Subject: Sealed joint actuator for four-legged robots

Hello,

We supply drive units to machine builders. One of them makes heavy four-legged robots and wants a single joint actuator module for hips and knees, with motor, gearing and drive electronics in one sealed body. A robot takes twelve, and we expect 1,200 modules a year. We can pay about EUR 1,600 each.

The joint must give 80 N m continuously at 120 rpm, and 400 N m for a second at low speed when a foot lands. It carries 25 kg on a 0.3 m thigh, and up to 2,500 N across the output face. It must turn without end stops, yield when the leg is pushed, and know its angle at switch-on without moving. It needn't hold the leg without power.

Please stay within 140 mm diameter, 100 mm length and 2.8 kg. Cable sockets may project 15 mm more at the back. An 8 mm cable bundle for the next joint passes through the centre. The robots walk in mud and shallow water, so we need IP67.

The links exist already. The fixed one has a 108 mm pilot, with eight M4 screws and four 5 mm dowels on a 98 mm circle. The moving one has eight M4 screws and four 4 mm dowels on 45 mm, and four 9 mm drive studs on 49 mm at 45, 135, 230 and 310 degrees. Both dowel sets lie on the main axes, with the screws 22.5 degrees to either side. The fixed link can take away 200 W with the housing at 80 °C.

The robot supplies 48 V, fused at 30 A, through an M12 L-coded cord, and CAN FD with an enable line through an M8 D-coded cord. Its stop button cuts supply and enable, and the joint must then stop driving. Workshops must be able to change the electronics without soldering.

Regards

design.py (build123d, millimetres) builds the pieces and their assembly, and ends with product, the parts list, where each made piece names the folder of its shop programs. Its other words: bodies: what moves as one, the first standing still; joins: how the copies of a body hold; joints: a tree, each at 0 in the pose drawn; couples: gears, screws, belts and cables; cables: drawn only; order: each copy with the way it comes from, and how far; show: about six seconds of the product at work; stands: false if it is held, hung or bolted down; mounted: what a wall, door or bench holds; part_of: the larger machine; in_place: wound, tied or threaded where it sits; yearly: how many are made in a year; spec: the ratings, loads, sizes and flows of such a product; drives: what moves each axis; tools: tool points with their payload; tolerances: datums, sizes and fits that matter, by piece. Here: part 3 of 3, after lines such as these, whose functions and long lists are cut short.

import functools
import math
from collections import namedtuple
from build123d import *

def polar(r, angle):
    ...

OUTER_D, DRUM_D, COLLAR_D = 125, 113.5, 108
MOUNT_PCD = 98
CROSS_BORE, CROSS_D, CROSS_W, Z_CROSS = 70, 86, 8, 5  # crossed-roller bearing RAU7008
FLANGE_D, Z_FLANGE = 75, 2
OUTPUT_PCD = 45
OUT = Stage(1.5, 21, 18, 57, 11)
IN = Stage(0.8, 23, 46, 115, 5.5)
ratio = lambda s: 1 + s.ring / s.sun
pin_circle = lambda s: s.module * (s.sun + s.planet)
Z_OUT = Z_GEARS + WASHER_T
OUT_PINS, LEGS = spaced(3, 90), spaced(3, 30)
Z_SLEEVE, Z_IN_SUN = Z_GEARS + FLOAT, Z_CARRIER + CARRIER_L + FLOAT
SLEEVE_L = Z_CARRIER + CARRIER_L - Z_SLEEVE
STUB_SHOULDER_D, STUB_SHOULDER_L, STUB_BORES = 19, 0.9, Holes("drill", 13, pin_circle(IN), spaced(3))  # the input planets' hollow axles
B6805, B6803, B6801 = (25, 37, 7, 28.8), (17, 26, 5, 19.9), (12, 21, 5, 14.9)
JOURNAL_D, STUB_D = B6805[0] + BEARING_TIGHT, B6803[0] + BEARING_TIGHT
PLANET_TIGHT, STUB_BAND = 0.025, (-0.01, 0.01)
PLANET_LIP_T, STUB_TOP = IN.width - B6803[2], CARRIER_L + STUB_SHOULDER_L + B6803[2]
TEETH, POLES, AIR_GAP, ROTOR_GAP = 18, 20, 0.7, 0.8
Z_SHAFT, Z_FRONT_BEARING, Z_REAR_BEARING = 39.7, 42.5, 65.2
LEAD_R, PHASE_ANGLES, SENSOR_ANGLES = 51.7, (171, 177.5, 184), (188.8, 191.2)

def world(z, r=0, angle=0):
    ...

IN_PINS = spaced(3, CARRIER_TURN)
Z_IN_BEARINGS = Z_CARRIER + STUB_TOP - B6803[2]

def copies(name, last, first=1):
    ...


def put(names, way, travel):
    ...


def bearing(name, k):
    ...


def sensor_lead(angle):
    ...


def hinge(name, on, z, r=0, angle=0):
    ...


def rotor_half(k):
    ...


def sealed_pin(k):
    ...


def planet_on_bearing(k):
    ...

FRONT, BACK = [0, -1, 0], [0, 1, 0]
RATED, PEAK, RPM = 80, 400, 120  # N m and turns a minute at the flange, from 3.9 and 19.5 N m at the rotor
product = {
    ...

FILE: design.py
    # The joint dowels are shut in their blind holes. Every screw and ring nut is set with medium-strength thread-locker, which the joins leave out
    "joins": [
        ["Output seal-1", "Gear housing-1", "press"],
        ["Tube seal-1", "Driver cap-1", "press"],
        ["Centre tube-1", "Centre cap-1", "press"],
        *[[pin, piece, "press"] for pin in copies("Output pin", 3) + copies("Cage dowel", 3) for piece in ("Output flange-1", "Planet cage-1")],
        ["Output ring gear-1", "Gear housing-1", "glue"],  # retaining compound takes the play out of the ears
        ["Gear snap ring-1", "Gear housing-1", "snap"],
        *[[piece, "Output sun-1", "press"] for piece in ("Input carrier-1", "Sun sleeve-1")],
        *[[inner, "Input carrier-1", "press"] for inner in copies("Planet bearing inner ring", 3)],
        *[[f"Planet bearing outer ring-{k}", f"Input planet-{k}", "press"] for k in (1, 2, 3)],
        *[[dowel, piece, "press"] for dowel in copies("Input ring dowel", 2) for piece in ("Input ring gear-1", "Bulkhead-1")],
        ["Input sun-1", "Motor shaft-1", "glue"],  # retaining compound in the spline
        *[[piece, "Motor shaft-1", "press"] for piece in ("Rotor pin-1", "Tube bearing outer ring-1", *copies("Motor bearing inner ring", 2))],
        ["Tube snap ring-1", "Centre tube-1", "snap"],
        *[[f"Magnet-{k + 1}", f"Rotor disc-{k // POLES + 1}", "glue"] for k in range(2 * POLES)],
        *[[f"Stator tooth-{k + 1}", f"Stator plate-{k // TEETH + 1}", "glue"] for k in range(2 * TEETH)],
        *[[plate, "Stator housing-1", "glue"] for plate in copies("Stator plate", 2)],
        *[[bar, "Stator winding-1", "solder"] for bar in copies("Phase bar", 3)],  # high-melting solder
        *[["Potting-1", piece, "glue"] for piece in ("Stator housing-1", "Stator winding-1", *copies("Stator plate", 2), *copies("Phase bar", 3), *copies("Sensor pin", 2))],
        ["Thermistor-1", "Stator winding-1", "glue"],
        ["Motor encoder ring-1", "Motor shaft-1", "glue"],
        ["Thermal pad-1", "End shield-1", "glue"],  # both pads are self-adhesive
        ["Thermal pad-2", "Driver cap-1", "glue"],
        *[[part, "Driver board-1", "solder"] for part in ["Motor socket-1", "Power insert-1", "Bus insert-1", *copies("Transistor", 6)]],
    ],
    "tolerances": {
        "together": [["Output flange", "Planet cage"], ["Bulkhead", "Input ring gear"]],  # each pair is numbered and stays together
        "Input carrier": {"features": [{"at": [*polar(STUB_BORES.pcd / 2, a), STUB_TOP - B6803[2] / 2], "d": STUB_D, "size": list(STUB_BAND)} for a in STUB_BORES.angles]},
    },
    "joints": [
        hinge("output", "housing", Z_CROSS + CROSS_W / 2),
        *[hinge(f"output planet {k}", "output", Z_OUT + OUT.width / 2, pin_circle(OUT) / 2, a) for k, a in enumerate(OUT_PINS, 1)],
        hinge("input carrier", "output", Z_SLEEVE + SLEEVE_L / 2),
        *[hinge(f"input planet {k}", "input carrier", Z_IN_BEARINGS + B6803[2] / 2, pin_circle(IN) / 2, a) for k, a in enumerate(IN_PINS, 1)],
        hinge("rotor", "housing", Z_FRONT_BEARING + B6805[2] / 2),
    ],
    "couples": [
        *[{"follows": f"output planet {k}", "drive": "output", "ratio": -OUT.ring / OUT.planet, "between": [f"Output planet-{k}", "Output ring gear-1"]} for k in (1, 2, 3)],
        {"follows": "input carrier", "drive": "output planet 1", "ratio": -OUT.planet / OUT.sun, "between": ["Output sun-1", "Output planet-1"]},
        *[{"follows": f"input planet {k}", "drive": "output", "ratio": -ratio(OUT) * IN.ring / IN.planet, "between": [f"Input planet-{k}", "Input ring gear-1"]} for k in (1, 2, 3)],
        {"follows": "rotor", "drive": "input planet 1", "ratio": -ratio(IN) * IN.planet / IN.ring, "between": ["Input sun-1", "Input planet-1"]},
    ],
    # The rated torque needs the host's link as a heat sink for 150 W; the thermistors lower the current without it. The peak lasts a second.
    "drives": [{"joint": "output", "by": ["Stator winding-1", "Rotor disc-1"], "rated": RATED, "peak": PEAK, "speed": 6 * RPM, "brake": False}],
    "tools": [{"on": "Output flange-1", "at": world(Z_FLANGE), "payload_kg": 25}],
    # Rails: 48 V, 25 A from the host, which fuses it at 30 A, through the power socket to a link of 450 uF; the controller draws 32 A at most.
    # 12 V, 0.2 A from a converter to the gate drivers and a second converter; from that 5 V, 0.23 A to the encoders and a regulator; 3.3 V, 0.1 A to the rest.
    # Motor: three half bridges of 100 V, the motor socket and three copper bars of 4.8 mm2 (22 A rms; 113 A rms, a crest of 160 A, for a second).
    # Thermistors: the winding's has two potted leads to its pins in the same socket, and three more sit at the bridges; each has an analogue input.
    # Sockets: power 1 and 4 +48 V, 2 and 3 0 V; bus 1 CAN H and 3 CAN L (one pair), 4 enable (5 V) and 2 0 V (the other).
    # Encoders: both sensors sit on the board, each on an SPI port of the controller. No brake and no fan.
    # Stop: the host's button cuts the 48 V and the enable line of the bus socket, which is the bridge timer's break input. The break opens the high sides and
    # closes the low ones, so the energy of winding, rotor and falling leg is spent in the shorted winding. A comparator does the same if the link passes 58 V.
    "cables": [sensor_lead(a) for a in SENSOR_ANGLES],
    # Gears, needles and seals are greased as they go in; the ball bearings are sealed.
    "order": [
        {"put": ["Gear housing-1"]},
        *[sealed_pin(k) for k in (1, 2, 3)],
        {"group": "flange", "steps": [
            {"put": ["Output flange-1"]},
            *[put(f"@pin {k}", BACK, 15) for k in (1, 2, 3)],
            put(copies("Cage dowel", 3), BACK, 15),
            put(bearing("Output", 1), BACK, 30),
            put("Bearing nut-1", BACK, 20)]},
        put("@flange", BACK, 40),
        put(["Clamp ring-1", "Joint dowel-1"], BACK, 30),
        *[put([f"Clamp screw-{k}", f"Clamp screw seal-{k}"], FRONT, 20) for k in range(1, 7)],
        put("Output ring gear-1", BACK, 25),
        put("Gear snap ring-1", BACK, 15),
        put(copies("Output washer", 3), BACK, 25),
        put(copies("Output needle cage", 3), BACK, 25),
        put(copies("Output planet", 3), BACK, 25),
        put(copies("Output washer", 6, 4), BACK, 15),
        put("Planet cage-1", BACK, 25),
        put(copies("Cage screw", 6), BACK, 30),
        put("Output seal-1", FRONT, 10),
        put("Hub O-ring-1", FRONT, 10),
        {"group": "tube", "steps": [{"put": ["Centre cap-1"]}, put("Centre tube-1", BACK, 15)]},
        put("@tube", FRONT, 95),
        put(copies("Centre screw", 4), FRONT, 15),
        *[planet_on_bearing(k) for k in (1, 2, 3)],
        {"group": "input stage", "steps": [
            {"put": ["Input carrier-1"]},
            put("Output sun-1", FRONT, 10),
            put("Sun sleeve-1", BACK, 25),
            *[put(f"@planet {k}", BACK, 10) for k in (1, 2, 3)]]},
        put("@input stage", BACK, 80),
        rotor_half(1),
        rotor_half(2),
        {"group": "shaft", "steps": [
            {"put": ["Motor shaft-1"]},
            put(bearing("Tube", 1), BACK, 10),
            put("Rotor pin-1", FRONT, 35),
            put("Rotor spacer-1", FRONT, 20),
            put("@rotor disc 1", FRONT, 15),
            put(copies("Rotor screw", 6), FRONT, 25)]},
        {"group": "input ring", "steps": [{"put": ["Input ring gear-1"]}, put(copies("Input ring dowel", 2), BACK, 10)]},
        {"group": "stator", "steps": [
            {"put": ["Stator housing-1"]},
            put("Stator plate-1", FRONT, 10),
            put("Stator winding-1", BACK, 20),
            put(copies("Phase bar", 3) + copies("Sensor pin", 2) + ["Thermistor-1"], BACK, 15),  # a jig holds bars and pins, and is the fin's mould
            put("Stator plate-2", BACK, 25),
            put(copies("Stator tooth", TEETH), FRONT, 15),
            put(copies("Stator tooth", 2 * TEETH, TEETH + 1), BACK, 25),
            {"put": ["Potting-1"], "in_place": "poured"},
            put("Joint dowel-3", BACK, 10)]},
        {"group": "motor", "steps": [
            {"put": ["Bulkhead-1"]},
            put("@input ring", FRONT, 10),
            put(copies("Input ring screw", 6) + ["Joint dowel-2", "Joint O-ring-2"], BACK, 25),
            put(bearing("Motor", 1), FRONT, 20),
            put("Threaded ring-1", FRONT, 15),
            put("@shaft", BACK, 20),
            put("Shaft nut-1", FRONT, 15),
            put("Input sun-1", FRONT, 20),
            put("@stator", BACK, 30),  # on its jack screws
            put(copies("Motor screw", 2), FRONT, 25),
            put("Rotor spacer-2", BACK, 25),
            put("@rotor disc 2", BACK, 20),  # on its jack screws
            put(copies("Rotor screw", 12, 7), BACK, 35),
            put(bearing("Motor", 2), BACK, 20),
            put(["Wave spring-1", "Joint O-ring-3"], BACK, 20),
            put("End shield-1", BACK, 25),
            put(copies("Shield screw", 8), BACK, 35),
            put(["Motor encoder ring-1", "Thermal pad-1"], BACK, 20)]},
        put("Joint O-ring-1", BACK, 60),
        put("@motor", BACK, 65),
        put(copies("Tie screw", 8), BACK, 70),
        put("Tube snap ring-1", BACK, 15),
        {"group": "driver", "steps": [
            {"put": ["Driver board-1"]},
            put(["Motor socket-1", *copies("Transistor", 6)], BACK, 10),
            *[put([f"{name} insert-1", f"{name} insert seal-1"], BACK, 10) for name in ("Power", "Bus")]]},
        put("@driver", BACK, 20),
        put(copies("Board screw", 4), BACK, 30),
        put("Output encoder ring-1", BACK, 25),
        put("Encoder set screw-1", [1, 0, 0], 15),
        {"group": "cap", "steps": [
            {"put": ["Driver cap-1"]},
            put(["Thermal pad-2", "Cap seal-1", "Power O-ring-1", "Bus O-ring-1"], FRONT, 20),
            put(["Power shell-1", "Bus shell-1"], FRONT, 35),
            put(["Power nut-1", "Bus nut-1"], BACK, 20)]},  # tightened last, when the inserts have centred the shells
        put("@cap", BACK, 30),
        put(copies("Cap screw", 6), BACK, 35),
        put("Tube seal-1", BACK, 20),
    ],
    "show": [{"move": {"output": 90}, "seconds": 1.2}, {"move": {"output": -60}, "seconds": 1.4}, {"move": {"output": 360}, "seconds": 3.4}],
    "stands": False,
    "mounted": ["Gear housing-1"],
    "part_of": "leg of a quadruped robot",
    "spec": {
        "size": [OUTER_D, None, OUTER_D],
        "grams": 2800,
        "volts": 48,
        "watts": 1200,
        "ip": 67,
        "mates": [["Output flange-1", f"PCD {OUTPUT_PCD}"], ["Gear housing-1", f"PCD {MOUNT_PCD}"]],
        "loads": [{"joint": "output", "newton_metres": PEAK}, {"on": "Output flange-1", "newtons": 2500, "way": [0, 0, 1], "at": world(Z_FLANGE)}],
    },
}
